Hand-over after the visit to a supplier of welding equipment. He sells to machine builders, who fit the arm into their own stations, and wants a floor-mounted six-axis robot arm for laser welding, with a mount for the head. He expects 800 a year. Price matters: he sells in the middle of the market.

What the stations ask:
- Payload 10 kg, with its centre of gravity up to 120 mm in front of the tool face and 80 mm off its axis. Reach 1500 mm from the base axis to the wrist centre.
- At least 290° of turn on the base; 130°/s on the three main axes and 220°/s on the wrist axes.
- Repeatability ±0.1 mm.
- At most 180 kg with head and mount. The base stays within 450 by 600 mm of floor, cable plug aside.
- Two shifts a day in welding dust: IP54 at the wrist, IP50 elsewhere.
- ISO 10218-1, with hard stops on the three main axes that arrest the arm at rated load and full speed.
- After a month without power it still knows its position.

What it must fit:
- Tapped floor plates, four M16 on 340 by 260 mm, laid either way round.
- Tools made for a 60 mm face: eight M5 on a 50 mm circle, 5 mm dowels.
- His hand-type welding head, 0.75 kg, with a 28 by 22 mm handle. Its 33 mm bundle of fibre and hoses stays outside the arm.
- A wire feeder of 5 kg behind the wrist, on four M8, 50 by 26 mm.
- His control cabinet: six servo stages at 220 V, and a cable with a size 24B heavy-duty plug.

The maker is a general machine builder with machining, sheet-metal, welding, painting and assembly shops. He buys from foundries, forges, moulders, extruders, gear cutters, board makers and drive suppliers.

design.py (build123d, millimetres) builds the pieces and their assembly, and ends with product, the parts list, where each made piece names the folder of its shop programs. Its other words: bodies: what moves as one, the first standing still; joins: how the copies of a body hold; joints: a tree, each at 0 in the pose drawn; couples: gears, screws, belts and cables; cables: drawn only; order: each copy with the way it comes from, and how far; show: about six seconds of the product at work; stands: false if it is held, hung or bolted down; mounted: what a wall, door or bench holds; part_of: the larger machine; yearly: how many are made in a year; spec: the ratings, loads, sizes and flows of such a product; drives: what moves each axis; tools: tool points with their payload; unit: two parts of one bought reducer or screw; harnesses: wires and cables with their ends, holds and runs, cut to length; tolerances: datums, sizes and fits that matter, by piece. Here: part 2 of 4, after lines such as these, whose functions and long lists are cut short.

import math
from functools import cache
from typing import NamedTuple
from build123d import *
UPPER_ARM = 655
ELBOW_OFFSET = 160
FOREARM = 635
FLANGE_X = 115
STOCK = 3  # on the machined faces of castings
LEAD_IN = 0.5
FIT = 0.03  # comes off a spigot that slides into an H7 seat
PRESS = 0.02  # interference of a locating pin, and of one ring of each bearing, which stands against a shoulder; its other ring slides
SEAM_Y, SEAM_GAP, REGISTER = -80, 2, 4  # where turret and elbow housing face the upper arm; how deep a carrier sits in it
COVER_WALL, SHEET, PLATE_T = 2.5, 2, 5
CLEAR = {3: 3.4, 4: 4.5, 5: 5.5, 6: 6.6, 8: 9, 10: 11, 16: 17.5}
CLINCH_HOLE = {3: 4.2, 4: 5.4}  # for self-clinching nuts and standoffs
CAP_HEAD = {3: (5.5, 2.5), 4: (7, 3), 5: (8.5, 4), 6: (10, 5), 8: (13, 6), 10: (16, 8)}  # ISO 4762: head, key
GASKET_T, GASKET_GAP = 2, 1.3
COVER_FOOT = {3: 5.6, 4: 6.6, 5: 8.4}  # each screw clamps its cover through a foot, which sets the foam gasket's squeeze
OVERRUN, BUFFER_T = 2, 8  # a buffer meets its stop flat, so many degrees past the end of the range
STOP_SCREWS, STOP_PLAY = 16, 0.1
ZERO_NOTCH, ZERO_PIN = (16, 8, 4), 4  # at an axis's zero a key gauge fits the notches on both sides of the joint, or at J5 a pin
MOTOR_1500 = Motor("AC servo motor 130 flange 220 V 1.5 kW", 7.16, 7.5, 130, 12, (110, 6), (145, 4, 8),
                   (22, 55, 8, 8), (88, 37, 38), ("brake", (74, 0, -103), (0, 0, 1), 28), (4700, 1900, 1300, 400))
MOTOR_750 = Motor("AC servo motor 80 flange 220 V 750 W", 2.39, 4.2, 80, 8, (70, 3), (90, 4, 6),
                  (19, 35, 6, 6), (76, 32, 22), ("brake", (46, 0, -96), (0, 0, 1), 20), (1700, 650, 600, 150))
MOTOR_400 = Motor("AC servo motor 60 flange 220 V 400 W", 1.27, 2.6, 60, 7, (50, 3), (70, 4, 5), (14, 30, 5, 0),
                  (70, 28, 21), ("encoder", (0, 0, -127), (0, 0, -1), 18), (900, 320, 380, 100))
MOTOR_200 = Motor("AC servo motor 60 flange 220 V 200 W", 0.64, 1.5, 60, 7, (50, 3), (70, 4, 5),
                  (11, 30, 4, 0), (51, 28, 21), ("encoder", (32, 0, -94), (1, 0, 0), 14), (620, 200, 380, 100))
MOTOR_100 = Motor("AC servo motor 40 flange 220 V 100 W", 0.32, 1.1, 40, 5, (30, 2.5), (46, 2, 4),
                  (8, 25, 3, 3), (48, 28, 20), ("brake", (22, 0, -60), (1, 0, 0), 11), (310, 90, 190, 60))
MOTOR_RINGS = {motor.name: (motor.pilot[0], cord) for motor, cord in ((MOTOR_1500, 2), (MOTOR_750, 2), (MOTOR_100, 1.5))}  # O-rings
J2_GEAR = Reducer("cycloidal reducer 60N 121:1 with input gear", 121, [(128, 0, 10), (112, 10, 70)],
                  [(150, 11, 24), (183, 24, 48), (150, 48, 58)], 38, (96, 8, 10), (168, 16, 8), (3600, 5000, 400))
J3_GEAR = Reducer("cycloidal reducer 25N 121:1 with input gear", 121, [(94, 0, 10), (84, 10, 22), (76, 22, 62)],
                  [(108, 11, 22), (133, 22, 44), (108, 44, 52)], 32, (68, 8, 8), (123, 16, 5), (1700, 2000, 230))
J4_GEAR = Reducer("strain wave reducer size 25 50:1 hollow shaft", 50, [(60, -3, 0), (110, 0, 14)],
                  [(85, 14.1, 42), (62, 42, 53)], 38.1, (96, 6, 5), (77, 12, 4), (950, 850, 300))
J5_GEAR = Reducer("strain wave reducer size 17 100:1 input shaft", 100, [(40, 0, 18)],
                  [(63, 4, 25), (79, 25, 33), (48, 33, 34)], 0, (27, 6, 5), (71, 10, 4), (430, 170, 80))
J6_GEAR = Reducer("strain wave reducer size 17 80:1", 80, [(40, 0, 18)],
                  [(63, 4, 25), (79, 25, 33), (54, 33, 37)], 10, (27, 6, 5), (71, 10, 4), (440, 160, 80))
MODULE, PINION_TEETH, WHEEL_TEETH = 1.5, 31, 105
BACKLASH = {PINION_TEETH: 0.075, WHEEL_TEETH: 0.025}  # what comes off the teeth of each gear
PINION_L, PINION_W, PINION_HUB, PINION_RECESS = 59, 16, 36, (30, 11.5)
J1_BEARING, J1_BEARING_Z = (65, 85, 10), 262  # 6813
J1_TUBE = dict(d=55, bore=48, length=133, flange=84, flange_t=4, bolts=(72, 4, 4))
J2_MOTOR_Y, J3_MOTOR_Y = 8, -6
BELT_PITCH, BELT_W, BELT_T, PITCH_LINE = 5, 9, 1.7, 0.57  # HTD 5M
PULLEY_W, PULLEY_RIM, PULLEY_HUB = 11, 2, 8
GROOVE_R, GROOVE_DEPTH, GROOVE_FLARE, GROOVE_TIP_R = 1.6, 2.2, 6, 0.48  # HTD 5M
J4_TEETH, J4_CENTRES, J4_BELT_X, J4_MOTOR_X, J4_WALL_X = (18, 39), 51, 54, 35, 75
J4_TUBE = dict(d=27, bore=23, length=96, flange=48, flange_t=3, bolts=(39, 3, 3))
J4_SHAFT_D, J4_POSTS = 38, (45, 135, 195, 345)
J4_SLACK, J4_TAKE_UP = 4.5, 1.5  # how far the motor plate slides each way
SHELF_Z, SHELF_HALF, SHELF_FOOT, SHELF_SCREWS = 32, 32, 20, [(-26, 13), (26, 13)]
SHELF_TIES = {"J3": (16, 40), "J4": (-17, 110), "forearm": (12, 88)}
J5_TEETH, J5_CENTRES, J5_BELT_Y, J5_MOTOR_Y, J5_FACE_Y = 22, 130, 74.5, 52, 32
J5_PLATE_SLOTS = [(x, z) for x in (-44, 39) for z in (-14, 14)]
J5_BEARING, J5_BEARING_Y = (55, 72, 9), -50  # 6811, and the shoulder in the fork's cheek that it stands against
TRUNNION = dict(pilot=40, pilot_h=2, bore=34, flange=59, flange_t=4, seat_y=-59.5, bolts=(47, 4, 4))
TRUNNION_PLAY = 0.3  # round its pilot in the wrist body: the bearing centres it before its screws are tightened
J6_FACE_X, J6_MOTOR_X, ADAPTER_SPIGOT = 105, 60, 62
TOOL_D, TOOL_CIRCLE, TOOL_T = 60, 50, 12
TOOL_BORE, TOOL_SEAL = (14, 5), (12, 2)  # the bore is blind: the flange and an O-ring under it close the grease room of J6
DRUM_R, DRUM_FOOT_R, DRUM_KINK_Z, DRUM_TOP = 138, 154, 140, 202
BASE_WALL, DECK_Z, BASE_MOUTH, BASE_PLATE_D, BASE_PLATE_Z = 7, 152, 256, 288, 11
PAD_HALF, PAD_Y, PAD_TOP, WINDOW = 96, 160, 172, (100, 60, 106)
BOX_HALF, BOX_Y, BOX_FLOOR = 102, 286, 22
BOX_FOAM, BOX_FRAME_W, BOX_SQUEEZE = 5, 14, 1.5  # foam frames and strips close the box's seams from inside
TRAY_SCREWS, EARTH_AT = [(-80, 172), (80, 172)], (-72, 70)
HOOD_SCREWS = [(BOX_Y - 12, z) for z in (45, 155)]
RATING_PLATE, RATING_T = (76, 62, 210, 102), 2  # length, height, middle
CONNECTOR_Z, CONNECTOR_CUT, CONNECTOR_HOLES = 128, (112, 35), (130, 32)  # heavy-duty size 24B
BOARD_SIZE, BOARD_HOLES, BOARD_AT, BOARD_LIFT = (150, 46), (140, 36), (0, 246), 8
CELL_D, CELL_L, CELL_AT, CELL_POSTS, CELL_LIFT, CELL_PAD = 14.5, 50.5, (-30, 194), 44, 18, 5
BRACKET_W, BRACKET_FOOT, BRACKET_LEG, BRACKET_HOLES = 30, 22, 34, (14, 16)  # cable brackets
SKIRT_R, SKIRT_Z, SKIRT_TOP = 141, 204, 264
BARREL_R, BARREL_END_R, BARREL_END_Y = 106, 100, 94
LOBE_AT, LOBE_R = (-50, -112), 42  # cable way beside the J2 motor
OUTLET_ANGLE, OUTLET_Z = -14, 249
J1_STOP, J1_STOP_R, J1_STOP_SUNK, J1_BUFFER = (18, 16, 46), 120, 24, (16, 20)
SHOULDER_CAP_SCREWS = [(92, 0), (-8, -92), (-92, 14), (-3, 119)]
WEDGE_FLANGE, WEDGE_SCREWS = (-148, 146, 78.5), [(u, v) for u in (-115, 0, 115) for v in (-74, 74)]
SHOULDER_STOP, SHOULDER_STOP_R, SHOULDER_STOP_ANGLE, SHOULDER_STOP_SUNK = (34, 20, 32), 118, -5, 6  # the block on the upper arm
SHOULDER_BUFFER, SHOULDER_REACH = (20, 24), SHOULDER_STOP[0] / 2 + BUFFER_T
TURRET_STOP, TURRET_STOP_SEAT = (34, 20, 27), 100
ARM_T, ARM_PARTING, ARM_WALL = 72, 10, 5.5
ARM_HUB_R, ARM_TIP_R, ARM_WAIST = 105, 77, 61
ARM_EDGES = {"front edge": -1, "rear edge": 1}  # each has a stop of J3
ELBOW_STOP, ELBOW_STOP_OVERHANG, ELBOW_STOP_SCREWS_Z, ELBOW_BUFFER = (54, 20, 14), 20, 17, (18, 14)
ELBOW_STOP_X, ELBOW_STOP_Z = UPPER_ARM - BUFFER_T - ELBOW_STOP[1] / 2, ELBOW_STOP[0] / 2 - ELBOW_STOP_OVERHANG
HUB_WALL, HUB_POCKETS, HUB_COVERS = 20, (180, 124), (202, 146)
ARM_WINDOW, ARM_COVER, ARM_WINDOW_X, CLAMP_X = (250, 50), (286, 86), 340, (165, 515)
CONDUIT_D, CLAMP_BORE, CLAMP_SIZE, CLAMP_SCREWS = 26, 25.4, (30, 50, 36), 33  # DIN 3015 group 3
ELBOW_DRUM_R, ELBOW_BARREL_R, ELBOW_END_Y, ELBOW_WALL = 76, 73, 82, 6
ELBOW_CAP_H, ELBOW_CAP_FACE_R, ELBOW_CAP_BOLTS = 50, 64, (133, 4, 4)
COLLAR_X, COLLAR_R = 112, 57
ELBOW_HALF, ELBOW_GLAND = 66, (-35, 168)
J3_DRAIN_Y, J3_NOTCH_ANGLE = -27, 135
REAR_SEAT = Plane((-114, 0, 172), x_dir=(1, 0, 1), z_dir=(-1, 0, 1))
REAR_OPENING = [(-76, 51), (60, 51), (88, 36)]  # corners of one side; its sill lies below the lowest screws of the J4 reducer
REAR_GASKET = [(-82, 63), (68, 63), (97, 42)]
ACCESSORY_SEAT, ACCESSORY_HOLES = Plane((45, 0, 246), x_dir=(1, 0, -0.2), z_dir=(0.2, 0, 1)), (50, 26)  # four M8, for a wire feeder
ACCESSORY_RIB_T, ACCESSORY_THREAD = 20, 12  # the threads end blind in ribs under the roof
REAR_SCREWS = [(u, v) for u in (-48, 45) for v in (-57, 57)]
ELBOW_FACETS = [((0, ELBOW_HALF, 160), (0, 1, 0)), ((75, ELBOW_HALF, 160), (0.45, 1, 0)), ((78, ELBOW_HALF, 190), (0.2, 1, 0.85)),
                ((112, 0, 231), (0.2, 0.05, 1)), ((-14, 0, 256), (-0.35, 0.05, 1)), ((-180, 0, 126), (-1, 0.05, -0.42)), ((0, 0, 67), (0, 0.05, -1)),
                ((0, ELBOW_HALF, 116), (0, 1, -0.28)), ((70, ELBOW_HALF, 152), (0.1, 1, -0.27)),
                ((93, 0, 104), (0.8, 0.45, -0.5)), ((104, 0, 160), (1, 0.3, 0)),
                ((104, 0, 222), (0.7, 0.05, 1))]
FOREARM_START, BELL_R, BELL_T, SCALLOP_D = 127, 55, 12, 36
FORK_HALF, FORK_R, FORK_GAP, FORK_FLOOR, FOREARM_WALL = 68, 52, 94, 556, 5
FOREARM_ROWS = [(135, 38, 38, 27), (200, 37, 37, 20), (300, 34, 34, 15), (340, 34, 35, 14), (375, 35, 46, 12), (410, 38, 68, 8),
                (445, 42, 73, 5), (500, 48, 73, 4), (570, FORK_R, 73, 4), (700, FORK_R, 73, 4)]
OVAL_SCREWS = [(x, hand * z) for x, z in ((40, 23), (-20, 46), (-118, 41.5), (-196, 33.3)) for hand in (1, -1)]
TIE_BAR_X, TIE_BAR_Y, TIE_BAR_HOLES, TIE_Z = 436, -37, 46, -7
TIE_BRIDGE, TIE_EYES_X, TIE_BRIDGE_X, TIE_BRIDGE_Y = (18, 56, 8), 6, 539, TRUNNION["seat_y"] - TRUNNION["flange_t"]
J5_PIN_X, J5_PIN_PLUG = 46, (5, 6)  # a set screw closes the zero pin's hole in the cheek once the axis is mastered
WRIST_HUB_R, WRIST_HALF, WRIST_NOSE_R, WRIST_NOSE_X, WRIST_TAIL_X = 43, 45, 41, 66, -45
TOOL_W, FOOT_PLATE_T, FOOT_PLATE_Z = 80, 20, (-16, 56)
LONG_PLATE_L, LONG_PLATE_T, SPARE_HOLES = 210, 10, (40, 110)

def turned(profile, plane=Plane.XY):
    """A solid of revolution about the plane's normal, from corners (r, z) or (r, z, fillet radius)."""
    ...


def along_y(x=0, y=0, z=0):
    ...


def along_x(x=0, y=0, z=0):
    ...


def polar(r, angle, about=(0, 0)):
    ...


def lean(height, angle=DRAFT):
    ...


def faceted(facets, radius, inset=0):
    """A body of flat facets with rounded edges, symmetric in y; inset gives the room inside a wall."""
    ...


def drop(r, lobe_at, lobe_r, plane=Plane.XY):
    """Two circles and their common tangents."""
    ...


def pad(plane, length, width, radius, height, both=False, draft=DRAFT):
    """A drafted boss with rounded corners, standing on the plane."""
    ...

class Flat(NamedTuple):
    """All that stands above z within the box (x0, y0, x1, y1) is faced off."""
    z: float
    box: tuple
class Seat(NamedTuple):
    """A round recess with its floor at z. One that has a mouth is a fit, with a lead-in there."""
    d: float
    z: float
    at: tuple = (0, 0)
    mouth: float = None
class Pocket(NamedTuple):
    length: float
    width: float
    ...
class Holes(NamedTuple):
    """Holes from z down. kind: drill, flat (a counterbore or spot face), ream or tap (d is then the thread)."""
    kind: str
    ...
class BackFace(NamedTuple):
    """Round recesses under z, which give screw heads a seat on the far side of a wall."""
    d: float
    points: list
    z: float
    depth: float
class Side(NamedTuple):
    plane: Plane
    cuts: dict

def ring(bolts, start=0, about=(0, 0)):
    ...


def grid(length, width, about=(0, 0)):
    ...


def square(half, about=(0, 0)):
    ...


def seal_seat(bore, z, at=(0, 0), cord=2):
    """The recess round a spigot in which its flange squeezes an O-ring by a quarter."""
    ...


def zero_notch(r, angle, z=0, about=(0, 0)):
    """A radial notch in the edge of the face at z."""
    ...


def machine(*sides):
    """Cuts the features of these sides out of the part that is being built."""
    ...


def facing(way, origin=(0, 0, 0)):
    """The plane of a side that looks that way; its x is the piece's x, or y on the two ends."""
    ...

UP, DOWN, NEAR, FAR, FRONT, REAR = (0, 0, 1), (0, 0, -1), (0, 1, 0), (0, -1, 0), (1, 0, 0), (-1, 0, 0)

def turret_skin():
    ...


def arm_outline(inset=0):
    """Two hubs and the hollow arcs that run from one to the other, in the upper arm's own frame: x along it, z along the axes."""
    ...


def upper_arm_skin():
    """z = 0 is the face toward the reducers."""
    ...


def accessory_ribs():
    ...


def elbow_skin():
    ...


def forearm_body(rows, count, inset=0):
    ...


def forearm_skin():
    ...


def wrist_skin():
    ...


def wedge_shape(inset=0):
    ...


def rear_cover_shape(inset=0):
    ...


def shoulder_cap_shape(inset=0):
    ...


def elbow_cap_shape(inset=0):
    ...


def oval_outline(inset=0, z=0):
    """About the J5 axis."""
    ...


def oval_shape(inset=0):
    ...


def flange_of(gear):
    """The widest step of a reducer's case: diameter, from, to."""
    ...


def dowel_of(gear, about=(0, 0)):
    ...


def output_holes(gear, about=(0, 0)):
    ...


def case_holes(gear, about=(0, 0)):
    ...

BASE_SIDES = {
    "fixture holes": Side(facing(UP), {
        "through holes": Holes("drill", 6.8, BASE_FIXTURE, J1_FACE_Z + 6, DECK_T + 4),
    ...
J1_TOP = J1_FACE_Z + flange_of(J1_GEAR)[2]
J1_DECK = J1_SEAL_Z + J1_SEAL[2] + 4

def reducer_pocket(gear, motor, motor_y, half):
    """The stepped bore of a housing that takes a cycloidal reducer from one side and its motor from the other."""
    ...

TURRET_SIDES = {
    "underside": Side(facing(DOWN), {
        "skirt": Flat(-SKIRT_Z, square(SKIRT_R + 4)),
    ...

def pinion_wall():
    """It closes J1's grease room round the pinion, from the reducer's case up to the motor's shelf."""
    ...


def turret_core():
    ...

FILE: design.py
@cache
def skirt_core():
    inner = SKIRT_R - 7
    with BuildPart() as core:
        add(turned([(0, SKIRT_Z - 35), (inner, SKIRT_Z - 35), (inner, SKIRT_TOP - 7, 5),
                    (118, SKIRT_TOP - 7, 5), (117, J1_TOP - 13), (107, J1_TOP - 13),
                    (107, J1_TOP - 4), (78, J1_TOP - 4), (78, J1_BEARING_Z - 4), (38, J1_BEARING_Z - 4), (24, J1_DECK - 6), (0, J1_DECK - 6)]))
        add(pinion_wall(), mode=Mode.SUBTRACT)
        add(pad(facing(DOWN, (J1_STOP_R + 6, 0, SKIRT_TOP)), 34, 60, 8, SKIRT_TOP - SKIRT_Z + STOCK), mode=Mode.SUBTRACT)  # boss of the J1 stop
        add(pad(Plane((*polar(128, OUTLET_ANGLE + 2), SKIRT_TOP), z_dir=DOWN), 36, 38, 8, 24), mode=Mode.SUBTRACT)  # bridge of the grease outlet
    return core.part


def make_turret():
    with BuildPart() as turret:
        add(turret_skin())
        add([turret_core(), skirt_core()], mode=Mode.SUBTRACT)
        machine(*TURRET_SIDES.values())
    return turret.part


# ---------------------------------------------------------------- upper arm
ELBOW_AT = (UPPER_ARM, 0)
ARM_STOP_AT = polar(SHOULDER_STOP_R, -SHOULDER_STOP_ANGLE)  # seen on the inner face
ARM_COVER_HOLES = [(x, y) for x in (-ARM_COVER[0] / 2 + 12, 0, ARM_COVER[0] / 2 - 12) for y in (8 - ARM_COVER[1] / 2, ARM_COVER[1] / 2 - 8)]


def hub_cover_holes(d, about=(0, 0)):
    return ring((d - 11, 4), 45, about)


ARM_PORTS, ARM_FIXTURE = grid(0, 22) + grid(0, 22, ELBOW_AT), grid(0, 152) + grid(0, 110, ELBOW_AT)
ARM_SIDES = {
    "hub faces": Side(facing(DOWN), {
        "root of the shank": Flat(0, (ARM_HUB_R, -100, 170, 100)),
        "shoulder hub": Flat(0, square(ARM_HUB_R + 2)),
        "elbow hub": Flat(0, square(100, ELBOW_AT)),
        "fixture holes": Holes("drill", 5, ARM_FIXTURE, 0, 15)}),
    "outer face": Side(facing(UP, (0, 0, ARM_T)), {
        "face": Flat(0, (-110, -110, UPPER_ARM + 85, 110)),
        "shoulder floor": Seat(120, HUB_WALL - ARM_T),
        "elbow floor": Seat(92, HUB_WALL - ARM_T, ELBOW_AT),
        "cover screws": Holes("tap", 4, hub_cover_holes(HUB_COVERS[0]) + hub_cover_holes(HUB_COVERS[1], ELBOW_AT) + [(ARM_WINDOW_X + x, y)
                                                                                                                     for x, y in ARM_COVER_HOLES],
                              0, 12),
        "clamp screws": Holes("tap", 6, [p for x in CLAMP_X for p in grid(0, CLAMP_SCREWS, (x, 0))], 0, 12)}),
    "inner face": Side(facing(DOWN), {
        "shoulder register": Seat(J2_GEAR.output[0][0], -REGISTER, mouth=0),
        "elbow register": Seat(J3_GEAR.output[0][0], -REGISTER, ELBOW_AT, 0),
        "shoulder screws": Holes("drill", CLEAR[10], output_holes(J2_GEAR), -REGISTER, HUB_WALL - 3),
        "elbow screws": Holes("drill", CLEAR[8], output_holes(J3_GEAR, ELBOW_AT), -REGISTER, HUB_WALL - 3),
        "dowels": Holes("ream", 8, dowel_of(J2_GEAR) + dowel_of(J3_GEAR, ELBOW_AT), -REGISTER, 10),
        "grease ports": Holes("tap", 8, ARM_PORTS, -REGISTER, HUB_WALL - 1),
        "stop pocket": Pocket(SHOULDER_STOP[1] + 9, SHOULDER_STOP[0] + STOP_PLAY, 4.5, -SHOULDER_STOP_SUNK, ARM_STOP_AT, -SHOULDER_STOP_ANGLE),
        "stop screws": Holes("tap", 8, ring((STOP_SCREWS, 2), 90 - SHOULDER_STOP_ANGLE, ARM_STOP_AT), -SHOULDER_STOP_SUNK, 18),
        "J2 zero notch": zero_notch(ARM_HUB_R, 180),
        "J3 zero notch": zero_notch(ARM_TIP_R, 90 - J3_NOTCH_ANGLE, about=ELBOW_AT)}),
    **{edge: Side(Plane((ELBOW_STOP_X, hand * (ARM_TIP_R + 0.5), ELBOW_STOP_SCREWS_Z), (-hand, 0, 0), (0, hand, 0)), {
        "stop seat": Pocket(ELBOW_STOP[1] + STOP_PLAY, 56, 5.5, 0),
        "stop screws": Holes("tap", 8, grid(0, STOP_SCREWS), 0, 13)}) for edge, hand in ARM_EDGES.items()},
}


@cache
def upper_arm_core():
    with BuildPart() as core:
        loft([Plane.XY.offset(z) * arm_outline(ARM_WALL + inset) for z, inset in ((11, 9), (17, 0), (ARM_T - 12, 1), (ARM_T - 8, 5))], ruled=True)
        for x, d, way in ((0, HUB_POCKETS[0], -1), (UPPER_ARM, HUB_POCKETS[1], 1)):
            extrude(drop(d / 2 + 9, (way * 100, 0), d / 2 + 70, Plane((x, 0, 0))), amount=ARM_T, dir=UP, mode=Mode.SUBTRACT)
        add(pad(Plane((*polar(SHOULDER_STOP_R - 8, SHOULDER_STOP_ANGLE), 0)), 62, 54, 8, HUB_WALL), mode=Mode.SUBTRACT)  # under the shoulder stop
        add(pad(Plane((ARM_WINDOW_X, 0, ARM_T - 15)), *ARM_WINDOW, 20, 45))
    return core.part


def make_upper_arm():
    with BuildPart() as arm:
        add(upper_arm_skin())
        add(upper_arm_core(), mode=Mode.SUBTRACT)
        machine(*ARM_SIDES.values())
    return arm.part


# ---------------------------------------------------------------- elbow housing
J4_SEAT_X = FOREARM_START - flange_of(J4_GEAR)[2]
ELBOW_SIDES = {
    "arm side": Side(facing(FAR, (0, SEAM_Y, 0)), {
        **reducer_pocket(J3_GEAR, MOTOR_750, J3_MOTOR_Y, ELBOW_DRUM_R + 4),
        "zero notch": zero_notch(ELBOW_DRUM_R - 4, J3_NOTCH_ANGLE),
        "gland seat": Seat(46, ELBOW_HALF - 1 + SEAM_Y, ELBOW_GLAND),
        "gland": Holes("tap", 32, [ELBOW_GLAND], ELBOW_HALF - 1 + SEAM_Y, 14)}),
    "cap side": Side(facing(NEAR), {
        "rim": Flat(ELBOW_END_Y, square(ELBOW_DRUM_R)),
        "motor seat": Seat(108, J3_MOTOR_Y),
        "motor seal seat": seal_seat(MOTOR_750.pilot[0], J3_MOTOR_Y),
        "motor screws": Holes("tap", 6, ring(MOTOR_750.bolts, 45), J3_MOTOR_Y, 14),
        "cap screws": Holes("tap", 4, ring(ELBOW_CAP_BOLTS, 45), ELBOW_END_Y, 11),
        "key hole seat": Holes("flat", 16, [(J4_BELT_X, -ELBOW_OFFSET)], ELBOW_HALF, 1),
        "key hole": Holes("tap", 8, [(J4_BELT_X, -ELBOW_OFFSET)], ELBOW_HALF - 1, 10)}),
    "collar": Side(facing(FRONT, (0, 0, ELBOW_OFFSET)), {
        "rim": Flat(COLLAR_X, square(COLLAR_R + 4)),
        "zero notch": zero_notch(COLLAR_R, 180, COLLAR_X),
        "reducer room": Seat(flange_of(J4_GEAR)[0] + 2, J4_SEAT_X),
        "reducer register": Seat(J4_GEAR.case[-1][0], J4_WALL_X - STOCK, mouth=J4_SEAT_X),
        "case screws": Holes("drill", CLEAR[4], case_holes(J4_GEAR), J4_SEAT_X, 13),
        "screw seat": BackFace(88, [(0, 0)], J4_WALL_X, 4)}),
    "rear seat": Side(REAR_SEAT, {
        "rim": Flat(0, (-100, -70, 120, 70)),
        "cover screws": Holes("tap", 4, REAR_SCREWS, 0, 11)}),
    "accessory pad": Side(ACCESSORY_SEAT, {
        "ribs": Flat(0, (-38, -24, 38, 24)),
        "screws": Holes("tap", 8, grid(*ACCESSORY_HOLES), 0, ACCESSORY_THREAD)}),
    "grease drain": Side(facing(DOWN, (0, J3_DRAIN_Y, -ELBOW_DRUM_R)), {
        "port": Holes("tap", 8, [(0, 0)], 0, 11),
        "passage": Holes("drill", 6, [(0, 0)], 0, 38)}),
}


def rear_outline(side):
    with BuildSketch() as outline:
        Polygon(*((u, -v) for u, v in side), *side[::-1], align=None)
        fillet(outline.vertices(), 14)
    return outline.sketch


@cache
def elbow_core():
    with BuildPart() as core:
        add(faceted(ELBOW_FACETS, 12, ELBOW_WALL))
        split(bisect_by=Plane.YZ.offset(J4_WALL_X - 2), keep=Keep.BOTTOM)
        split(bisect_by=REAR_SEAT.offset(-9), keep=Keep.BOTTOM)
        add(turned([(0, -90), (ELBOW_DRUM_R - 1, -90), (ELBOW_DRUM_R - 1, 90), (0, 90)], along_y()), mode=Mode.SUBTRACT)
        add(turned([(0, -70), (25, -70), (23, -55), (0, -55)], along_y(ELBOW_GLAND[0], 0, ELBOW_GLAND[1])), mode=Mode.SUBTRACT)
        add(accessory_ribs(), mode=Mode.SUBTRACT)
        extrude(REAR_SEAT.offset(-12) * rear_outline(REAR_OPENING), amount=43, dir=REAR_SEAT.z_dir)
        add(turned([(0, -110), (64, -110), (64, -45), (50, -45), (50, -36), (37, -36), (37, -24),
                    (32, -24), (32, J3_MOTOR_Y + STOCK), (53, J3_MOTOR_Y + STOCK), (55, -19, 4),
                    (69, -19, 4), (66, ELBOW_END_Y - 24), (61, ELBOW_END_Y - 16), (61, ELBOW_END_Y + 30), (0, ELBOW_END_Y + 30)], along_y()))
        add(pad(Plane((-4, 27, 45)), 64, 42, 10, 50, draft=0))
        add(turned([(0, 60), (28, 60), (28, J4_SEAT_X + STOCK), (40, J4_SEAT_X + STOCK), (40, COLLAR_X + 30), (0, COLLAR_X + 30)],
                   along_x(z=ELBOW_OFFSET)))
    return core.part


def make_elbow_housing():
    with BuildPart() as housing:
        add(elbow_skin())
        add(elbow_core(), mode=Mode.SUBTRACT)
        machine(*ELBOW_SIDES.values())
    return housing.part


# ---------------------------------------------------------------- forearm
J5_MOTOR_AT = (-J5_CENTRES, 0)
FORK_FACE = Flat(FORK_HALF, (-245, -56, 56, 56))
FOREARM_SIDES = {
    "belt side": Side(facing(NEAR, (FOREARM, 0, 0)), {
        "face": FORK_FACE,
        "flange room": Seat(flange_of(J5_GEAR)[0] + 1, J5_FACE_Y + flange_of(J5_GEAR)[1]),
        "reducer register": Seat(J5_GEAR.case[0][0], FORK_GAP / 2 - 1, mouth=J5_FACE_Y + flange_of(J5_GEAR)[1]),
        "plate seat": Pocket(104, 68, 7, J5_MOTOR_Y, (-J5_CENTRES - 3, 0)),
        "motor window": Pocket(66, 63, 7, J5_MOTOR_Y - 14, J5_MOTOR_AT),
        "case screws": Holes("tap", 4, case_holes(J5_GEAR), J5_FACE_Y + flange_of(J5_GEAR)[1], 12),
        "plate screws": Holes("tap", 4, [(x - J5_CENTRES, z) for x, z in J5_PLATE_SLOTS], J5_MOTOR_Y, 14),
        "cover screws": Holes("tap", 3, OVAL_SCREWS, FORK_HALF, 8)}),
    "cable side": Side(facing(FAR, (FOREARM, 0, 0)), {
        "face": FORK_FACE,
        "bearing seat": Seat(J5_BEARING[1] - PRESS, -J5_BEARING_Y, mouth=FORK_HALF),
        "trunnion way": Seat(J5_BEARING[1] - 5, FORK_GAP / 2 - 1),
        "tie bridge seat": Pocket(TIE_BRIDGE[0] + 4, TIE_BRIDGE[1] + 4, 4.5, -TIE_BRIDGE_Y, (TIE_BRIDGE_X - FOREARM, 0)),
        "tie bar seat": Pocket(20, 58, 7, -TIE_BAR_Y, (TIE_BAR_X - FOREARM, 0)),
        "zero pin plug": Holes("tap", J5_PIN_PLUG[0], [(J5_PIN_X, 0)], FORK_HALF, J5_PIN_PLUG[1] + 2),
        "zero pin hole": Holes("ream", ZERO_PIN, [(J5_PIN_X, 0)], FORK_HALF, FORK_HALF - FORK_GAP / 2 + 1),
        "tie bridge screws": Holes("tap", 3, grid(0, TRUNNION["bolts"][0], (TIE_BRIDGE_X - FOREARM, 0)), -TIE_BRIDGE_Y, 9),
        "tie bar screws": Holes("tap", 4, grid(0, TIE_BAR_HOLES, (TIE_BAR_X - FOREARM, 0)), -TIE_BAR_Y, 12),
        "cover screws": Holes("tap", 3, OVAL_SCREWS, FORK_HALF, 8)}),
    "flange": Side(facing(REAR, (FOREARM_START, 0, 0)), {
        "face": Flat(0, square(BELL_R + 3)),
        "register": Seat(J4_GEAR.output[0][0], -REGISTER, mouth=0),
        "zero notch": zero_notch(BELL_R, 180),
        "scallops": BackFace(SCALLOP_D, ring((J4_GEAR.output_bolts[0] - 10 + SCALLOP_D, 6), 30), -BELL_T, 20),
        "screws": Holes("drill", CLEAR[5], output_holes(J4_GEAR), 0, BELL_T + 1)}),
}


@cache
def forearm_core():
    with BuildPart() as core:
        add(forearm_body(FOREARM_ROWS, 30, FOREARM_WALL))
        with Locations((345, -9, 0)):
            Box(2 * (FORK_FLOOR - 8 - 345), 100, 120, mode=Mode.INTERSECT)
        add(turned([(0, FOREARM_START - 35), (27, FOREARM_START - 35), (27, 160), (0, 160)], along_x()))
        add(pad(facing(FAR, (475, -50, 0)), 96, 56, 12, 50, draft=0))
        add(pad(facing(NEAR, (FOREARM - J5_CENTRES, 30, 0)), 60, 56, 10, 70, draft=0))
        for hand in (1, -1):  # ledges for the tie bar
            add(pad(facing(FAR, (TIE_BAR_X, TIE_BAR_Y + 10, hand * 33)), 16, 32, 5, 13, draft=0), mode=Mode.SUBTRACT)
    return core.part


def make_forearm():
    with BuildPart() as forearm:
        add(forearm_skin())
        add(forearm_core(), mode=Mode.SUBTRACT)
        machine(*FOREARM_SIDES.values())
    return forearm.part


# ---------------------------------------------------------------- wrist body
WRIST_WEB = 6
WRIST_SIDES = {
    "reducer side": Side(facing(NEAR), {
        "face": Flat(WRIST_HALF, square(WRIST_HUB_R + 3)),
        "case room": Seat(J5_GEAR.case[0][0] + 2, J5_FACE_Y + 3),
        "output register": Seat(J5_GEAR.output[0][0], J5_FACE_Y, mouth=J5_FACE_Y + 3),
        "screws": Holes("drill", CLEAR[5], output_holes(J5_GEAR), J5_FACE_Y, 10)}),
    "bearing side": Side(facing(FAR), {
        "face": Flat(WRIST_HALF, square(WRIST_HUB_R + 3)),
        "trunnion register": Seat(TRUNNION["pilot"], WRIST_HALF - TRUNNION["pilot_h"] - 1, mouth=WRIST_HALF),
        "screw seat": Seat(38, WRIST_WEB - J5_FACE_Y),
        "trunnion screws": Holes("tap", 4, ring(TRUNNION["bolts"], 45), WRIST_HALF, 14),
        "zero pin seat": Holes("flat", 8, [(J5_PIN_X, 0)], WRIST_NOSE_R, 2),
        "zero pin hole": Holes("ream", ZERO_PIN, [(J5_PIN_X, 0)], WRIST_NOSE_R - 2, 6)}),
    "nose": Side(facing(FRONT, (WRIST_NOSE_X, 0, 0)), {
        "face": Flat(0, square(WRIST_NOSE_R + 3)),
        "adapter register": Seat(ADAPTER_SPIGOT, J6_MOTOR_X - WRIST_NOSE_X - 1, mouth=0),
        "case screws": Holes("tap", 4, case_holes(J6_GEAR), 0, 13)}),
    "top": Side(facing(UP), {
        "test port seat": Holes("flat", 16, [(0, 10)], WRIST_HUB_R - 4, 1.5),
        "test port": Holes("tap", 8, [(0, 10)], WRIST_HUB_R - 5.5, 18)}),
}


@cache
def wrist_core():
    with BuildPart() as core:
        add(pad(along_x(WRIST_TAIL_X + 6), 46, 46, 8, WRIST_NOSE_X - WRIST_TAIL_X + 20, draft=0))
        fillet(core.edges().group_by(Axis.X)[0], 4)
        add(pad(along_x(0, -20), 15, 22, 5, WRIST_NOSE_X + 26, draft=0))  # way in for the motor's leads
        add(turned([(0, 0), (18, 0), (18, WRIST_HALF + 25), (0, WRIST_HALF + 25)], facing(FAR)))
    return core.part


def make_wrist_body():
    with BuildPart() as body:
        add(wrist_skin())
        add(wrist_core(), mode=Mode.SUBTRACT)
        machine(*WRIST_SIDES.values())
    return body.part


# ================================================================ moulded covers
def screw_well(r, floor, top):
    """A drafted channel that runs out along x."""
    with BuildPart() as well:
        with BuildSketch(Plane((10, 0, floor))):
            SlotCenterToCenter(20, 2 * r)
        extrude(amount=top - floor, taper=-1)
    return well.part


def moulded_cover(shape, screws, size, seat, flange=None):
    """A shell of even wall. Each screw sits on a seat of the given thickness, on the flange or in a well that is open to the side."""
    outside, bore, foot_r = shape(), CLEAR[size] / 2, COVER_FOOT[size] / 2
    r, height = CAP_HEAD[size][0] / 2 + 0.6, outside.bounding_box().max.Z + 1
    rim = outside.faces().sort_by(Axis.Z)[0].outer_wire()
    wells = [Plane((x, y, 0), x_dir=rim.closest_points((x, y, 0))[0] - (x, y, 0), z_dir=UP) for x, y in screws] * (not flange)
    well, boss = screw_well(r, seat, height), screw_well(r + 2, -1, height)
    foot = turned([(bore, 0), (bore, -GASKET_GAP), (foot_r - lean(GASKET_GAP, 2), -GASKET_GAP), (foot_r, 0)])
    with BuildPart() as room:
        add(shape(COVER_WALL))
        for plane in wells:
            add(plane * boss, mode=Mode.SUBTRACT)
    with BuildPart() as cover:
        add([outside, flange] if flange else outside)
        add([room.part, *(plane * well for plane in wells)], mode=Mode.SUBTRACT)
        with Locations(screws):
            Cylinder(bore, 2 * seat + 2, mode=Mode.SUBTRACT)
            add(foot)
    return cover.part


COVER_SEAT = 3


def make_wedge_cover():
    start, end, half = WEDGE_FLANGE
    return moulded_cover(wedge_shape, WEDGE_SCREWS, 4, COVER_SEAT,
                         pad(Plane(((start + end) / 2, 0, 0)), end - start, 2 * half, 12, COVER_SEAT, draft=3))


def make_shoulder_cap():
    return moulded_cover(shoulder_cap_shape, SHOULDER_CAP_SCREWS, 5, COVER_SEAT)


def make_elbow_cap():
    return moulded_cover(elbow_cap_shape, ELBOW_SIDES["cap side"].cuts["cap screws"].points, 4, COVER_SEAT)


def make_rear_cover():
    return moulded_cover(rear_cover_shape, REAR_SCREWS, 4, COVER_SEAT)


def make_oval_cover():
    return moulded_cover(oval_shape, OVAL_SCREWS, 3, COVER_SEAT)


# ================================================================ sheet pieces
def pierced(outline, *holes):
    """A flat outline less its holes, each given as (diameter or sketch, points)."""
    with BuildSketch() as flat:
        add(outline)
        for size, points in holes:
            with Locations(points):
                if isinstance(size, Sketch):
                    add(size, mode=Mode.SUBTRACT)
                else:
                    Circle(size / 2, mode=Mode.SUBTRACT)
    return flat.sketch


def rounded(length, width, radius, at=(0, 0)):
    with BuildSketch() as shape:
        with Locations(at):
            RectangleRounded(length, width, radius)
    return shape.sketch


def disc(d):
    with BuildSketch() as shape:
        Circle(d / 2)
    return shape.sketch


def slot(d, travel, angle=0):
    with BuildSketch() as shape:
        SlotCenterToCenter(travel, d, rotation=angle)
    return shape.sketch


def plate(flat, thickness):
    with BuildPart() as piece:
        extrude(flat, amount=thickness, dir=UP)
    return piece.part


def make_base_plate():
    return plate(pierced(disc(BASE_PLATE_D), (CLEAR[4], BASE_SIDES["underside"].cuts["plate screws"].points)), SHEET)


def hub_cover(d):
    return plate(pierced(disc(d), (CLEAR[4], hub_cover_holes(d))), SHEET)


def make_shoulder_hub_cover():
    return hub_cover(HUB_COVERS[0])


def make_elbow_hub_cover():
    return hub_cover(HUB_COVERS[1])


def make_arm_cover():
    return plate(pierced(rounded(*ARM_COVER, 10), (CLEAR[4], ARM_COVER_HOLES)), SHEET)


def gasket(outline, opening, screws, size):
    return plate(pierced(outline, (opening, [(0, 0)]), (COVER_FOOT[size], screws)), GASKET_T)


def make_oval_gasket():
    return gasket(oval_outline(), oval_outline(10.2), OVAL_SCREWS, 3)


def make_wedge_gasket():
    start, end, half = WEDGE_FLANGE
    middle = ((start + end) / 2, 0)
    return gasket(rounded(end - start, 2 * half, 12, middle), rounded(end - start - 24, 2 * half - 22, 6, middle), WEDGE_SCREWS, 4)


def make_shoulder_gasket():
    lobe = (LOBE_AT[0], -LOBE_AT[1])
    return gasket(drop(BARREL_END_R, lobe, LOBE_R), drop(BARREL_END_R - 15, lobe, LOBE_R - 15), SHOULDER_CAP_SCREWS, 5)


def make_elbow_gasket():
    return gasket(disc(2 * ELBOW_BARREL_R), disc(2 * ELBOW_BARREL_R - 25), ring(ELBOW_CAP_BOLTS, 45), 4)


def make_rear_gasket():
    return gasket(rear_outline(REAR_GASKET), rear_outline(REAR_OPENING), REAR_SCREWS, 4)


# The buffers are polyurethane of 95 Shore A.
def make_j1_buffer():
    return plate(rounded(*J1_BUFFER, 2), BUFFER_T)


def make_shoulder_buffer():
    return plate(rounded(*SHOULDER_BUFFER, 2), BUFFER_T)


def make_elbow_buffer():
    return plate(rounded(*ELBOW_BUFFER, 2), BUFFER_T)


RATING_HOLES = grid(RATING_PLATE[0] - 9, RATING_PLATE[1] - 9)


def make_rating_plate():
    return plate(pierced(rounded(*RATING_PLATE[:2], 3), (CLEAR[3], RATING_HOLES)), RATING_T)


def make_tie_bar():
    return plate(pierced(rounded(12, TIE_BAR_HOLES + 10, 3), (CLEAR[4], grid(0, TIE_BAR_HOLES)), (slot(2.5, 3), grid(0, 10, (0, TIE_Z)))), SHEET)


MOTOR_PLATE_HOLES = Side(facing(UP, (0, 0, PLATE_T)), {"motor screws": Holes("tap", 5, ring(MOTOR_400.bolts, 45), 0, PLATE_T)})
J4_PLATE_HOLES = Side(MOTOR_PLATE_HOLES.plane, {
    **MOTOR_PLATE_HOLES.cuts, "shelf screws": Holes("tap", 4, [(x, SHELF_Z + z) for x, z in SHELF_SCREWS], 0, PLATE_T)})
J4_PLATE_SLOTS = [polar(J4_GEAR.case_bolts[0] / 2, angle, (0, J4_CENTRES)) for angle in J4_POSTS]

def j4_plate_flat():
    """About the motor's axis. The slots set the belt's tension; the fork leaves the belt in sight, and comes away from round the leads."""
    side = [(31, -31), (31, 20), (44, 31), (44, 70), (31, 86), (19, 86), (19, 41), (10, 31)]
    with BuildSketch() as outline:
        Polygon(*side, *((-x, y) for x, y in side[::-1]), align=None)
        fillet(outline.vertices(), 5)
    slots = [(x, y + (J4_TAKE_UP - J4_SLACK) / 2) for x, y in J4_PLATE_SLOTS]
    return pierced(outline.sketch, (MOTOR_400.pilot[0] + 0.3, [(0, 0)]), (slot(CLEAR[4], J4_SLACK + J4_TAKE_UP, 90), slots))


def j5_plate_flat():
    return pierced(rounded(98, 64, 6, (-3, 0)), (MOTOR_200.pilot[0] + 0.3, [(0, 0)]), (slot(CLEAR[4], 3), J5_PLATE_SLOTS))


def motor_plate(flat, holes):
    with BuildPart() as piece:
        extrude(flat, amount=PLATE_T, dir=UP)
        machine(holes)
    return piece.part


def make_j4_motor_plate():
    return motor_plate(j4_plate_flat(), J4_PLATE_HOLES)


def make_j5_motor_plate():
    return motor_plate(j5_plate_flat(), MOTOR_PLATE_HOLES)


def folded(plane, corners, bends, length):
    """A sheet section with bends of one thickness inside. bends: pairs of the inner and the outer corner."""
    with BuildPart() as piece:
        with BuildSketch(plane) as section:
            Polygon(*corners, align=None)
            for pair in bends:
                for corner, radius in zip(pair, (SHEET, 2 * SHEET)):
                    fillet(section.vertices().sort_by_distance(corners[corner])[0], radius)
        extrude(amount=length, dir=plane.z_dir)
    return piece.part


def angle_section(plane, foot, leg, length):
    return folded(plane, [(0, 0), (foot, 0), (foot, SHEET), (SHEET, SHEET), (SHEET, leg), (0, leg)], [(3, 0)], length)


def channel_section(plane, half, low, top, length):
    inside, under = half - SHEET, top - SHEET
    return folded(plane, [(half, low), (half, top), (-half, top), (-half, low), (-inside, low), (-inside, under), (inside, under), (inside, low)],
                  [(6, 1), (5, 2)], length)


BRACKET_SLOTS, TIE_SLOT = grid(16, 0, (0, BRACKET_LEG - 8)), (3, 5, 90)


def make_cable_bracket():
    """Its foot runs along y and its leg along z; the tie goes through the two slots."""
    with BuildPart() as bracket:
        add(angle_section(Plane.YZ.offset(-BRACKET_W / 2), BRACKET_FOOT, BRACKET_LEG, BRACKET_W))
        with Locations(grid(BRACKET_HOLES[1], 0, (0, BRACKET_HOLES[0]))):
            Hole(CLEAR[4] / 2)
        with BuildSketch(Plane.XZ):
            with Locations(BRACKET_SLOTS):
                add(slot(*TIE_SLOT))
        extrude(amount=5, both=True, mode=Mode.SUBTRACT)
    return bracket.part


SHELF_NOTCH, SHELF_NECK, SHELF_END = 16, 27, 119
SHELF_OUTLINE = [(SHELF_HALF, 10), (SHELF_HALF, 20), (SHELF_NECK, 30), (SHELF_NECK, SHELF_END)]
SHELF_SLOTS = [((3, 3), grid(0, 12, SHELF_TIES["J3"])), ((3, 3, 90), grid(12, 0, SHELF_TIES["J4"]) + grid(12, 0, SHELF_TIES["forearm"]))]


def make_cable_shelf():
    """It lies along y over the J4 motor, and keeps the leads that are tied to it off the hot case; two feet stand against the motor plate."""
    with BuildPart() as shelf:
        with BuildSketch():
            Polygon(*SHELF_OUTLINE, *((-x, y) for x, y in SHELF_OUTLINE[::-1]), align=None)
            for size, points in SHELF_SLOTS:
                hole = slot(*size)
                with Locations(points):
                    add(hole, mode=Mode.SUBTRACT)
        extrude(amount=SHEET)
        for x in (-SHELF_HALF, SHELF_NOTCH):
            add(angle_section(Plane.YZ.offset(x), SHELF_OUTLINE[0][1], SHELF_FOOT, SHELF_HALF - SHELF_NOTCH))
        with BuildSketch(Plane.XZ):
            with Locations(SHELF_SCREWS):
                Circle(CLEAR[4] / 2)
        extrude(amount=SHEET, both=True, mode=Mode.SUBTRACT)
    return shelf.part


HOOD_TOP, HOOD_FRONT, HOOD_ARC = PAD_TOP + SHEET, (106, 124), DRUM_R + 4
HOOD_HOLES = Side(facing(REAR, (-BOX_HALF, *RATING_PLATE[2:])), {"rating plate screws": Holes("tap", 3, RATING_HOLES, 0, SHEET)})


def make_box_hood():
    out, top = BOX_HALF, HOOD_TOP
    with BuildPart() as hood:
        add(channel_section(Plane.XZ.offset(-BOX_Y), out, BOX_FLOOR, top, BOX_Y - HOOD_FRONT[0]))
        with BuildSketch(Plane.YZ):  # the sides follow the cone
            Polygon((HOOD_FRONT[0], BOX_FLOOR), (HOOD_FRONT[1], BOX_FLOOR), (HOOD_FRONT[0], DRUM_KINK_Z), align=None)
        extrude(amount=out, both=True, mode=Mode.SUBTRACT)
        with Locations((0, 0, top)):
            Cylinder(HOOD_ARC, 10, mode=Mode.SUBTRACT)
        with Locations(BASE_SIDES["top"].cuts["hood screws"].points):
            Hole(CLEAR[5] / 2)
        with BuildSketch(Plane.YZ):
            with Locations(HOOD_SCREWS):
                Circle(CLEAR[4] / 2)
        extrude(amount=out, both=True, mode=Mode.SUBTRACT)
        machine(HOOD_HOLES)
    return hood.part


TRAY_HALF, TRAY_FRONT, TRAY_TOP, TRAY_EAR = BOX_HALF - SHEET, PAD_Y + 0.5, PAD_TOP - 1, (20, 32, 168)
TRAY_BEND_HALF, TRAY_FLOOR = TRAY_HALF - 2 * SHEET - 1, (TRAY_HALF - 0.5, BOX_Y - 5)
TRAY_HOLES = {
    "floor": Side(facing(UP, (0, 0, BOX_FLOOR + SHEET)), {"board posts": Holes("drill", CLINCH_HOLE[3], grid(*BOARD_HOLES, BOARD_AT), 0, SHEET),
                                                         "cell posts": Holes("drill", CLINCH_HOLE[3], grid(0, CELL_POSTS, CELL_AT), 0, SHEET)}),
    "back": Side(facing(NEAR, (0, BOX_Y, CONNECTOR_Z)), {"connector screws": Holes("drill", CLINCH_HOLE[4], grid(*CONNECTOR_HOLES), 0, SHEET)}),
    **{name: Side(facing(way, (way[0] * TRAY_HALF, 0, 0)),
                  {"hood screws": Holes("drill", CLINCH_HOLE[4], [(y, way[0] * z) for y, z in HOOD_SCREWS], 0, SHEET)})
       for name, way in (("right ear", FRONT), ("left ear", REAR))},
}


def make_box_tray():
    """Floor and back of the connector box, with an ear on each side for the hood."""
    half, (ear, low, high) = TRAY_BEND_HALF, TRAY_EAR
    with BuildPart() as tray:
        add(angle_section(Plane((half, BOX_Y, BOX_FLOOR), x_dir=FAR, z_dir=REAR), BOX_Y - TRAY_FRONT, TRAY_TOP - BOX_FLOOR, 2 * half))
        with Locations((0, TRAY_FRONT, BOX_FLOOR)):
            Box(2 * TRAY_FLOOR[0], TRAY_FLOOR[1] - TRAY_FRONT, SHEET, align=(Align.CENTER, Align.MIN, Align.MIN))
        right_ear = angle_section(Plane((TRAY_HALF, BOX_Y, low), x_dir=REAR, z_dir=UP), 10, ear, high - low)
        add([right_ear, right_ear.mirror(Plane.YZ)])
        extrude(TRAY_HOLES["back"].plane * rounded(*CONNECTOR_CUT, 3), amount=5, both=True, mode=Mode.SUBTRACT)
        with Locations(TRAY_SCREWS):
            Hole(CLEAR[5] / 2)
        machine(*TRAY_HOLES.values())
    return tray.part


BOX_ROOM, BOX_MIDDLE = (2 * TRAY_HALF, PAD_TOP - BOX_FLOOR - SHEET), (PAD_TOP + BOX_FLOOR + SHEET) / 2
BOX_STRIP = (BOX_FOAM, BOX_Y - SHEET - PAD_Y - 2 * BOX_FOAM)


def box_frame(*notches):
    """It is cut larger than the room, so that hood and floor squeeze its edge."""
    outline, opening = (rounded(*(size + 2 * more for size in BOX_ROOM), 4.5) for more in (BOX_SQUEEZE, -BOX_FRAME_W))
    return plate(pierced(outline, (opening, [(0, 0)]), *notches), BOX_FOAM)


def make_box_front_gasket():
    return box_frame()


def make_box_back_gasket():
    _, low, high = TRAY_EAR
    return box_frame((rounded(10, high - low - 1, 0.5), grid(2 * (TRAY_HALF - SHEET + 5), 0, (0, (low + high) / 2 - BOX_MIDDLE))))


def make_box_side_gasket():
    return plate(rounded(*BOX_STRIP, 0.3), BOX_FOAM)


# ================================================================ turned pieces
def stepped(steps, bore=0):
    """A round body of steps (diameter, from, to)."""
    with BuildPart() as body:
        for d, start, end in steps:
            with Locations((0, 0, (start + end) / 2)):
                Cylinder(d / 2, end - start)
        if bore:
            Hole(bore / 2)
    return body.part


def tube_profiles(tube):
    """Outside and inside of a cable tube, from its flange on; both mouths are eased for the cables."""
    r, bore, length, flange, t = (tube["d"] - FIT) / 2, tube["bore"] / 2, tube["length"], tube["flange"] / 2, tube["flange_t"]
    return ([(flange - LEAD_IN, -t), (flange, LEAD_IN - t), (flange, 0), (r, 0), (r, length - 2), (r - 0.6, length)],
            [(bore + 2, -t), (bore, 2 - t), (bore, length - 2), (bore + 0.6, length)])


def tube_holes(tube):
    return Side(facing(DOWN, (0, 0, -tube["flange_t"])),
                {"screws": Holes("drill", CLEAR[tube["bolts"][2]], ring(tube["bolts"], 180 / tube["bolts"][1]), 0, tube["flange_t"] + 2)})


def turned_piece(profiles, *sides):
    outside, inside = profiles
    with BuildPart() as piece:
        add(turned(outside + inside[::-1]))
        machine(*sides)
    return piece.part


def make_j1_cable_tube():
    return turned_piece(tube_profiles(J1_TUBE), tube_holes(J1_TUBE))


def make_j4_cable_tube():
    return turned_piece(tube_profiles(J4_TUBE), tube_holes(J4_TUBE))


TRUNNION_L = -TRUNNION["seat_y"] - WRIST_HALF
TRUNNION_HOLES = Side(facing(DOWN, (0, 0, -TRUNNION["flange_t"])), {
    "screws": Holes("drill", CLEAR[4], ring(TRUNNION["bolts"], 45), 0, TRUNNION["flange_t"] + TRUNNION_L + 0.5),
    "tie bridge screws": Holes("tap", 3, grid(0, TRUNNION["bolts"][0]), 0, 9)})


def trunnion_profiles():
    """It is screwed to the wrist body, and floats in the inner ring of the bearing."""
    flange, t, bore = TRUNNION["flange"] / 2, TRUNNION["flange_t"], TRUNNION["bore"] / 2
    pilot, journal = (TRUNNION["pilot"] - TRUNNION_PLAY) / 2, (J5_BEARING[0] - FIT / 2) / 2
    end = TRUNNION_L + TRUNNION["pilot_h"]
    return ([(flange - LEAD_IN, -t), (flange, LEAD_IN - t), (flange, 0), (journal, 0),
             (journal, TRUNNION_L - LEAD_IN), (journal - LEAD_IN, TRUNNION_L), (pilot, TRUNNION_L),
             (pilot, end - LEAD_IN), (pilot - LEAD_IN, end)], [(bore + 2, -t), (bore, 2 - t), (bore, end - 1), (bore + 1, end)])


def make_wrist_trunnion():
    return turned_piece(trunnion_profiles(), TRUNNION_HOLES)


ADAPTER_T = J6_FACE_X - flange_of(J6_GEAR)[2] - J6_MOTOR_X
ADAPTER_HOLES = Side(facing(UP, (0, 0, ADAPTER_T)), {"case screws": Holes("drill", CLEAR[4], case_holes(J6_GEAR), 0, 7),
                                                     "motor screws": Holes("tap", 4, ring(MOTOR_100.bolts, 45), -4.5, 9.5),
                                                     "zero notch": zero_notch(WRIST_NOSE_R + 2, 180)})  # its gauge is pinned to the tool flange


def adapter_profiles():
    spigot, step, motor, gear, top = (ADAPTER_SPIGOT - FIT) / 2, WRIST_NOSE_X - J6_MOTOR_X, MOTOR_100.pilot[0] / 2, J6_GEAR.case[-1][0] / 2, ADAPTER_T
    seal = seal_seat(2 * motor, 0, cord=MOTOR_RINGS[MOTOR_100.name][1])
    return ([(spigot - LEAD_IN, 0), (spigot, LEAD_IN), (spigot, step), (WRIST_NOSE_R, step),
             (WRIST_NOSE_R, top - LEAD_IN), (WRIST_NOSE_R - LEAD_IN, top)],
            [(seal.d / 2, 0), (seal.d / 2, -seal.z), (motor, -seal.z), (motor, top - 4.5),
             (gear, top - 4.5), (gear, top - LEAD_IN), (gear + LEAD_IN, top)])


def make_j6_adapter():
    return turned_piece(adapter_profiles(), ADAPTER_HOLES)


TOOL_RECESS, TOOL_SEAL_DEPTH = TOOL_T - (FLANGE_X - J6_FACE_X), 0.75 * TOOL_SEAL[1]
TOOL_REGISTER_R, TOOL_DOWELS = J6_GEAR.output[0][0] / 2, ring((TOOL_CIRCLE, 4))
TOOL_HOLES = Side(facing(UP, (0, 0, TOOL_T)), {
    "screw heads": Holes("flat", 9.5, output_holes(J6_GEAR), 0, 5.5),
    "screws": Holes("drill", CLEAR[5], output_holes(J6_GEAR), 0, TOOL_T),
    "tool screws": Holes("tap", 5, ring((TOOL_CIRCLE, 8), 22.5), 0, TOOL_T + 2),
    "dowel holes": Holes("ream", 5, TOOL_DOWELS, 0, 6)})


def tool_flange_profiles():
    r, seat, bore, floor = TOOL_D / 2, TOOL_REGISTER_R, TOOL_BORE[0] / 2, TOOL_T - TOOL_BORE[1]
    seal, seal_floor = TOOL_SEAL[0] / 2 + TOOL_SEAL[1], TOOL_RECESS + TOOL_SEAL_DEPTH
    return ([(r - LEAD_IN, 0), (r, LEAD_IN), (r, TOOL_T - LEAD_IN), (r - LEAD_IN, TOOL_T)],
            [(seat + LEAD_IN, 0), (seat, LEAD_IN), (seat, TOOL_RECESS), (seal, TOOL_RECESS), (seal, seal_floor), (0, seal_floor),
             (0, floor), (bore, floor), (bore, TOOL_T - LEAD_IN), (bore + LEAD_IN, TOOL_T)])


def make_tool_flange():
    return turned_piece(tool_flange_profiles(), TOOL_HOLES)


def keyway(motor):
    """Width of a DIN 6885 keyway in a hub, and how far it reaches from the axis."""
    d, _, width, _ = motor.shaft
    return width, d / 2 + {3: 1.4, 4: 1.8, 5: 2.3, 6: 2.8, 8: 3.3}[width]


def keyed_bore(motor, start, end):
    width, reach = keyway(motor)
    with BuildPart() as bore:
        with BuildSketch(Plane.XY.offset(start)):
            Circle(motor.shaft[0] / 2)
            Rectangle(reach, width, align=(Align.MIN, Align.CENTER))
        extrude(amount=end - start)
    return bore.part


def gear_outline(teeth, first=0):
    """Involute teeth of 20 degrees; the middle of the first lies at that angle."""
    pitch_r = MODULE * teeth / 2
    base, tip, root = pitch_r * math.cos(math.radians(20)), pitch_r + MODULE, pitch_r - 1.25 * MODULE

    def half_angle(r):
        def involute(at):
            return math.sqrt((at / base) ** 2 - 1) - math.acos(base / at)
        return math.degrees((math.pi * MODULE / 2 - BACKLASH[teeth]) / (2 * pitch_r) + involute(pitch_r) - involute(max(r, base)))
    radii = [root + (tip - root) * k / 5 for k in range(6)]
    with BuildSketch() as outline:
        with BuildLine():
            edges = []
            for k in range(teeth):
                middle = first + 360 * k / teeth
                rising, falling = ([Vector(polar(r, middle + way * half_angle(r))) for r in radii] for way in (-1, 1))
                edges += [Edge.make_spline(rising), Edge.make_line(rising[-1], falling[-1]), Edge.make_spline(falling[::-1]),
                          Edge.make_line(falling[0], polar(root, middle + 360 / teeth - half_angle(root)))]
            add(edges)
        make_face()
    return outline.sketch


def pinion_profiles():
    tip, hub, bore, (recess, depth) = MODULE * (PINION_TEETH + 2) / 2, PINION_HUB / 2, MOTOR_1500.shaft[0] / 2, PINION_RECESS
    return ([(tip - LEAD_IN, 0), (tip, LEAD_IN), (tip, PINION_W), (hub, PINION_W), (hub, PINION_L - LEAD_IN), (hub - LEAD_IN, PINION_L)],
            [(recess / 2, 0), (recess / 2, depth), (bore, depth), (bore, PINION_L - LEAD_IN), (bore + LEAD_IN, PINION_L)])


def make_j1_pinion():
    with BuildPart() as pinion:
        add(turned_piece(pinion_profiles()))
        with BuildSketch():
            Circle(30)
            add(gear_outline(PINION_TEETH), mode=Mode.SUBTRACT)
        extrude(amount=PINION_W, dir=UP, mode=Mode.SUBTRACT)
        add(keyed_bore(MOTOR_1500, 0, PINION_L), mode=Mode.SUBTRACT)
    return pinion.part


def pulley_radius(teeth):
    return teeth * BELT_PITCH / (2 * math.pi) - PITCH_LINE


def pulley_rim(teeth):
    """The smallest pulley has no room for a set screw under its teeth, and has a hub for it in place of the flange."""
    return PULLEY_HUB if teeth == J4_TEETH[0] else PULLEY_RIM


def pulley_profiles(teeth, bore):
    """The belt runs about z = 0. Each pulley has one flange, and those of a pair face each other."""
    r, half = pulley_radius(teeth), PULLEY_W / 2
    back = -half - pulley_rim(teeth)
    return ([(r + 2.5, back), (r + 2.5, -half), (r, -half), (r, half - 0.3), (r - 0.3, half)],
            [(bore / 2 + 0.3, back), (bore / 2, back + 0.3), (bore / 2, half - 0.3), (bore / 2 + 0.3, half)])


def pulley_screw(teeth, bore):
    """The set screw bears on the key or the shaft's flat, and is sunk below a tooth gap or in the hub."""
    r, z = (pulley_radius(teeth) + 2.5, -PULLEY_W / 2 - 3) if pulley_rim(teeth) == PULLEY_HUB else (pulley_radius(teeth), 0)
    return Side(facing(FRONT, (r, 0, z)), {"set screw": Holes("tap", 3, [(0, 0)], 0, r - bore / 2 + 1.5)})


def groove_side(teeth):
    """One side of the tooth gap on the x axis: the root's centre, the two ends of the flank, the tip radius's centre and its end."""
    r = pulley_radius(teeth)
    root, along, across = Vector(r - GROOVE_DEPTH + GROOVE_R, 0), Vector(polar(1, GROOVE_FLARE)), Vector(polar(1, GROOVE_FLARE + 90))
    aside = root.dot(across) + GROOVE_R + GROOVE_TIP_R
    tip = across * aside + along * math.sqrt((r - GROOVE_TIP_R) ** 2 - aside ** 2)
    return root, root + across * GROOVE_R, tip - across * GROOVE_TIP_R, tip, tip.normalized() * r


def tooth_gap(teeth):
    root, low, high, _, land = groove_side(teeth)
    with BuildSketch() as gap:
        with BuildLine():
            RadiusArc(land, high, GROOVE_TIP_R)
            Line(high, low)
            Line(land, land + (2, 0))
            mirror(about=Plane.XZ)
            ThreePointArc(low, root - (GROOVE_R, 0), (low.X, -low.Y))
            Line(land + (2, 0), (land.X + 2, -land.Y))
        make_face()
    return gap.sketch


def toothed_pulley(teeth, bore, motor=None):
    gap = tooth_gap(teeth)
    with BuildPart() as pulley:
        add(turned_piece(pulley_profiles(teeth, bore), pulley_screw(teeth, bore)))
        with BuildSketch(Plane.XY.offset(-PULLEY_W / 2)):
            with PolarLocations(0, teeth):
                add(gap)
        extrude(amount=PULLEY_W, dir=UP, mode=Mode.SUBTRACT)
        if motor:
            add(keyed_bore(motor, -PULLEY_W - PULLEY_HUB, PULLEY_W), mode=Mode.SUBTRACT)
    return pulley.part


PULLEYS = {"J4 motor pulley": (J4_TEETH[0], MOTOR_400.shaft[0], MOTOR_400),
           "J4 input pulley": (J4_TEETH[1], J4_SHAFT_D), "J5 pulley": (J5_TEETH, MOTOR_200.shaft[0], MOTOR_200)}


def make_j4_motor_pulley():
    return toothed_pulley(*PULLEYS["J4 motor pulley"])


def make_j4_input_pulley():
    return toothed_pulley(*PULLEYS["J4 input pulley"])


def make_j5_pulley():
    return toothed_pulley(*PULLEYS["J5 pulley"])


# ================================================================ milled pieces; each lies about the origin and stands on z = 0
def milled_block(size, *sides):
    with BuildPart() as block:
        Box(*size, align=(Align.CENTER, Align.CENTER, Align.MIN))
        machine(*sides)
    return block.part


def counterbored(size, screw, points, depth, **more):
    """The top of a block, with holes for cap screws."""
    return Side(facing(UP, (0, 0, size[2])), {"screw heads": Holes("flat", CAP_HEAD[screw][0] + 1, points, 0, depth),
                                              "screws": Holes("drill", CLEAR[screw], points, 0, size[2] + 0.5), **more})


J1_STOP_HOLES = counterbored(J1_STOP, 6, [(0, 0)], 7)
SHOULDER_STOP_HOLES = counterbored(SHOULDER_STOP, 8, grid(STOP_SCREWS, 0), 10)
TURRET_STOP_HOLES = counterbored(TURRET_STOP, 8, grid(STOP_SCREWS, 0), 9)
ELBOW_STOP_HOLES = counterbored(ELBOW_STOP, 8, grid(STOP_SCREWS, 0, (ELBOW_STOP_SCREWS_Z - ELBOW_STOP_Z, 0)), 8.5)
TIE_BRIDGE_HOLES = counterbored(TIE_BRIDGE, 3, TRUNNION_HOLES.cuts["tie bridge screws"].points, 4,
                                eyes=Holes("drill", 3.5, grid(0, 11, (TIE_EYES_X, 0)), 0, TIE_BRIDGE[2]))
TIE_BRIDGE_ARCH = Side(facing(DOWN), {"room for the tie": Pocket(TIE_BRIDGE[0] + 16, 22, 7, -3)})


def make_j1_stop():
    return milled_block(J1_STOP, J1_STOP_HOLES)


def make_shoulder_stop():
    return milled_block(SHOULDER_STOP, SHOULDER_STOP_HOLES)


def make_turret_stop():
    return milled_block(TURRET_STOP, TURRET_STOP_HOLES)


def make_elbow_stop():
    return milled_block(ELBOW_STOP, ELBOW_STOP_HOLES)


def make_tie_bridge():
    return milled_block(TIE_BRIDGE, TIE_BRIDGE_HOLES, TIE_BRIDGE_ARCH)


CELL_CLAMP, CELL_LIP = (58, CELL_POSTS + 12, 14), 8  # the lips reach over the cells' ends and stop short of their leads
CELL_CLAMP_SIDES = (Side(facing(UP, (0, 0, CELL_CLAMP[2])), {"screws": Holes("drill", CLEAR[3], grid(0, CELL_POSTS), 0, CELL_CLAMP[2] + 0.5)}),
                    Side(facing(DOWN), {"channel for the cells": Pocket(CELL_L + 0.8, CELL_CLAMP[1] + 16, 7, -CELL_LIP)}))


def make_cell_clamp():
    return milled_block(CELL_CLAMP, *CELL_CLAMP_SIDES)


FOOT_PLATE = (FOOT_PLATE_Z[1] - FOOT_PLATE_Z[0], TOOL_W, FOOT_PLATE_T)
FOOT_AXIS = (-sum(FOOT_PLATE_Z) / 2, 0)
CORNER_SCREWS = [(0, y) for y in (-28, 0, 28)]
FOOT_PLATE_SIDES = {
    "top": Side(facing(UP, (0, 0, FOOT_PLATE_T)),
                {"flange screws": Holes("drill", CLEAR[5], [polar(TOOL_CIRCLE / 2, a, FOOT_AXIS) for a in (-112.5, -22.5, 22.5, 112.5)],
                                        0, FOOT_PLATE_T + 0.5)}),
    "underside": Side(facing(DOWN), {"dowel holes": Holes("ream", 5, ring((TOOL_CIRCLE, 2), 90, FOOT_AXIS), 0, 9)}),
    "end": Side(facing(FRONT, (FOOT_PLATE[0] / 2, 0, FOOT_PLATE_T / 2)), {"plate screws": Holes("tap", 5, [p[::-1] for p in CORNER_SCREWS], 0, 14)}),
}


def make_bracket_foot():
    return milled_block(FOOT_PLATE, *FOOT_PLATE_SIDES.values())


LONG_PLATE = (LONG_PLATE_L, TOOL_W, LONG_PLATE_T)
LONG_PLATE_SCREWS = [(FOOT_PLATE_T / 2 - LONG_PLATE_L / 2, y) for _, y in CORNER_SCREWS]
HOLDER_SCREWS, HOLDER_X = (-24, 24), FLANGE_X + LONG_PLATE_L - 7
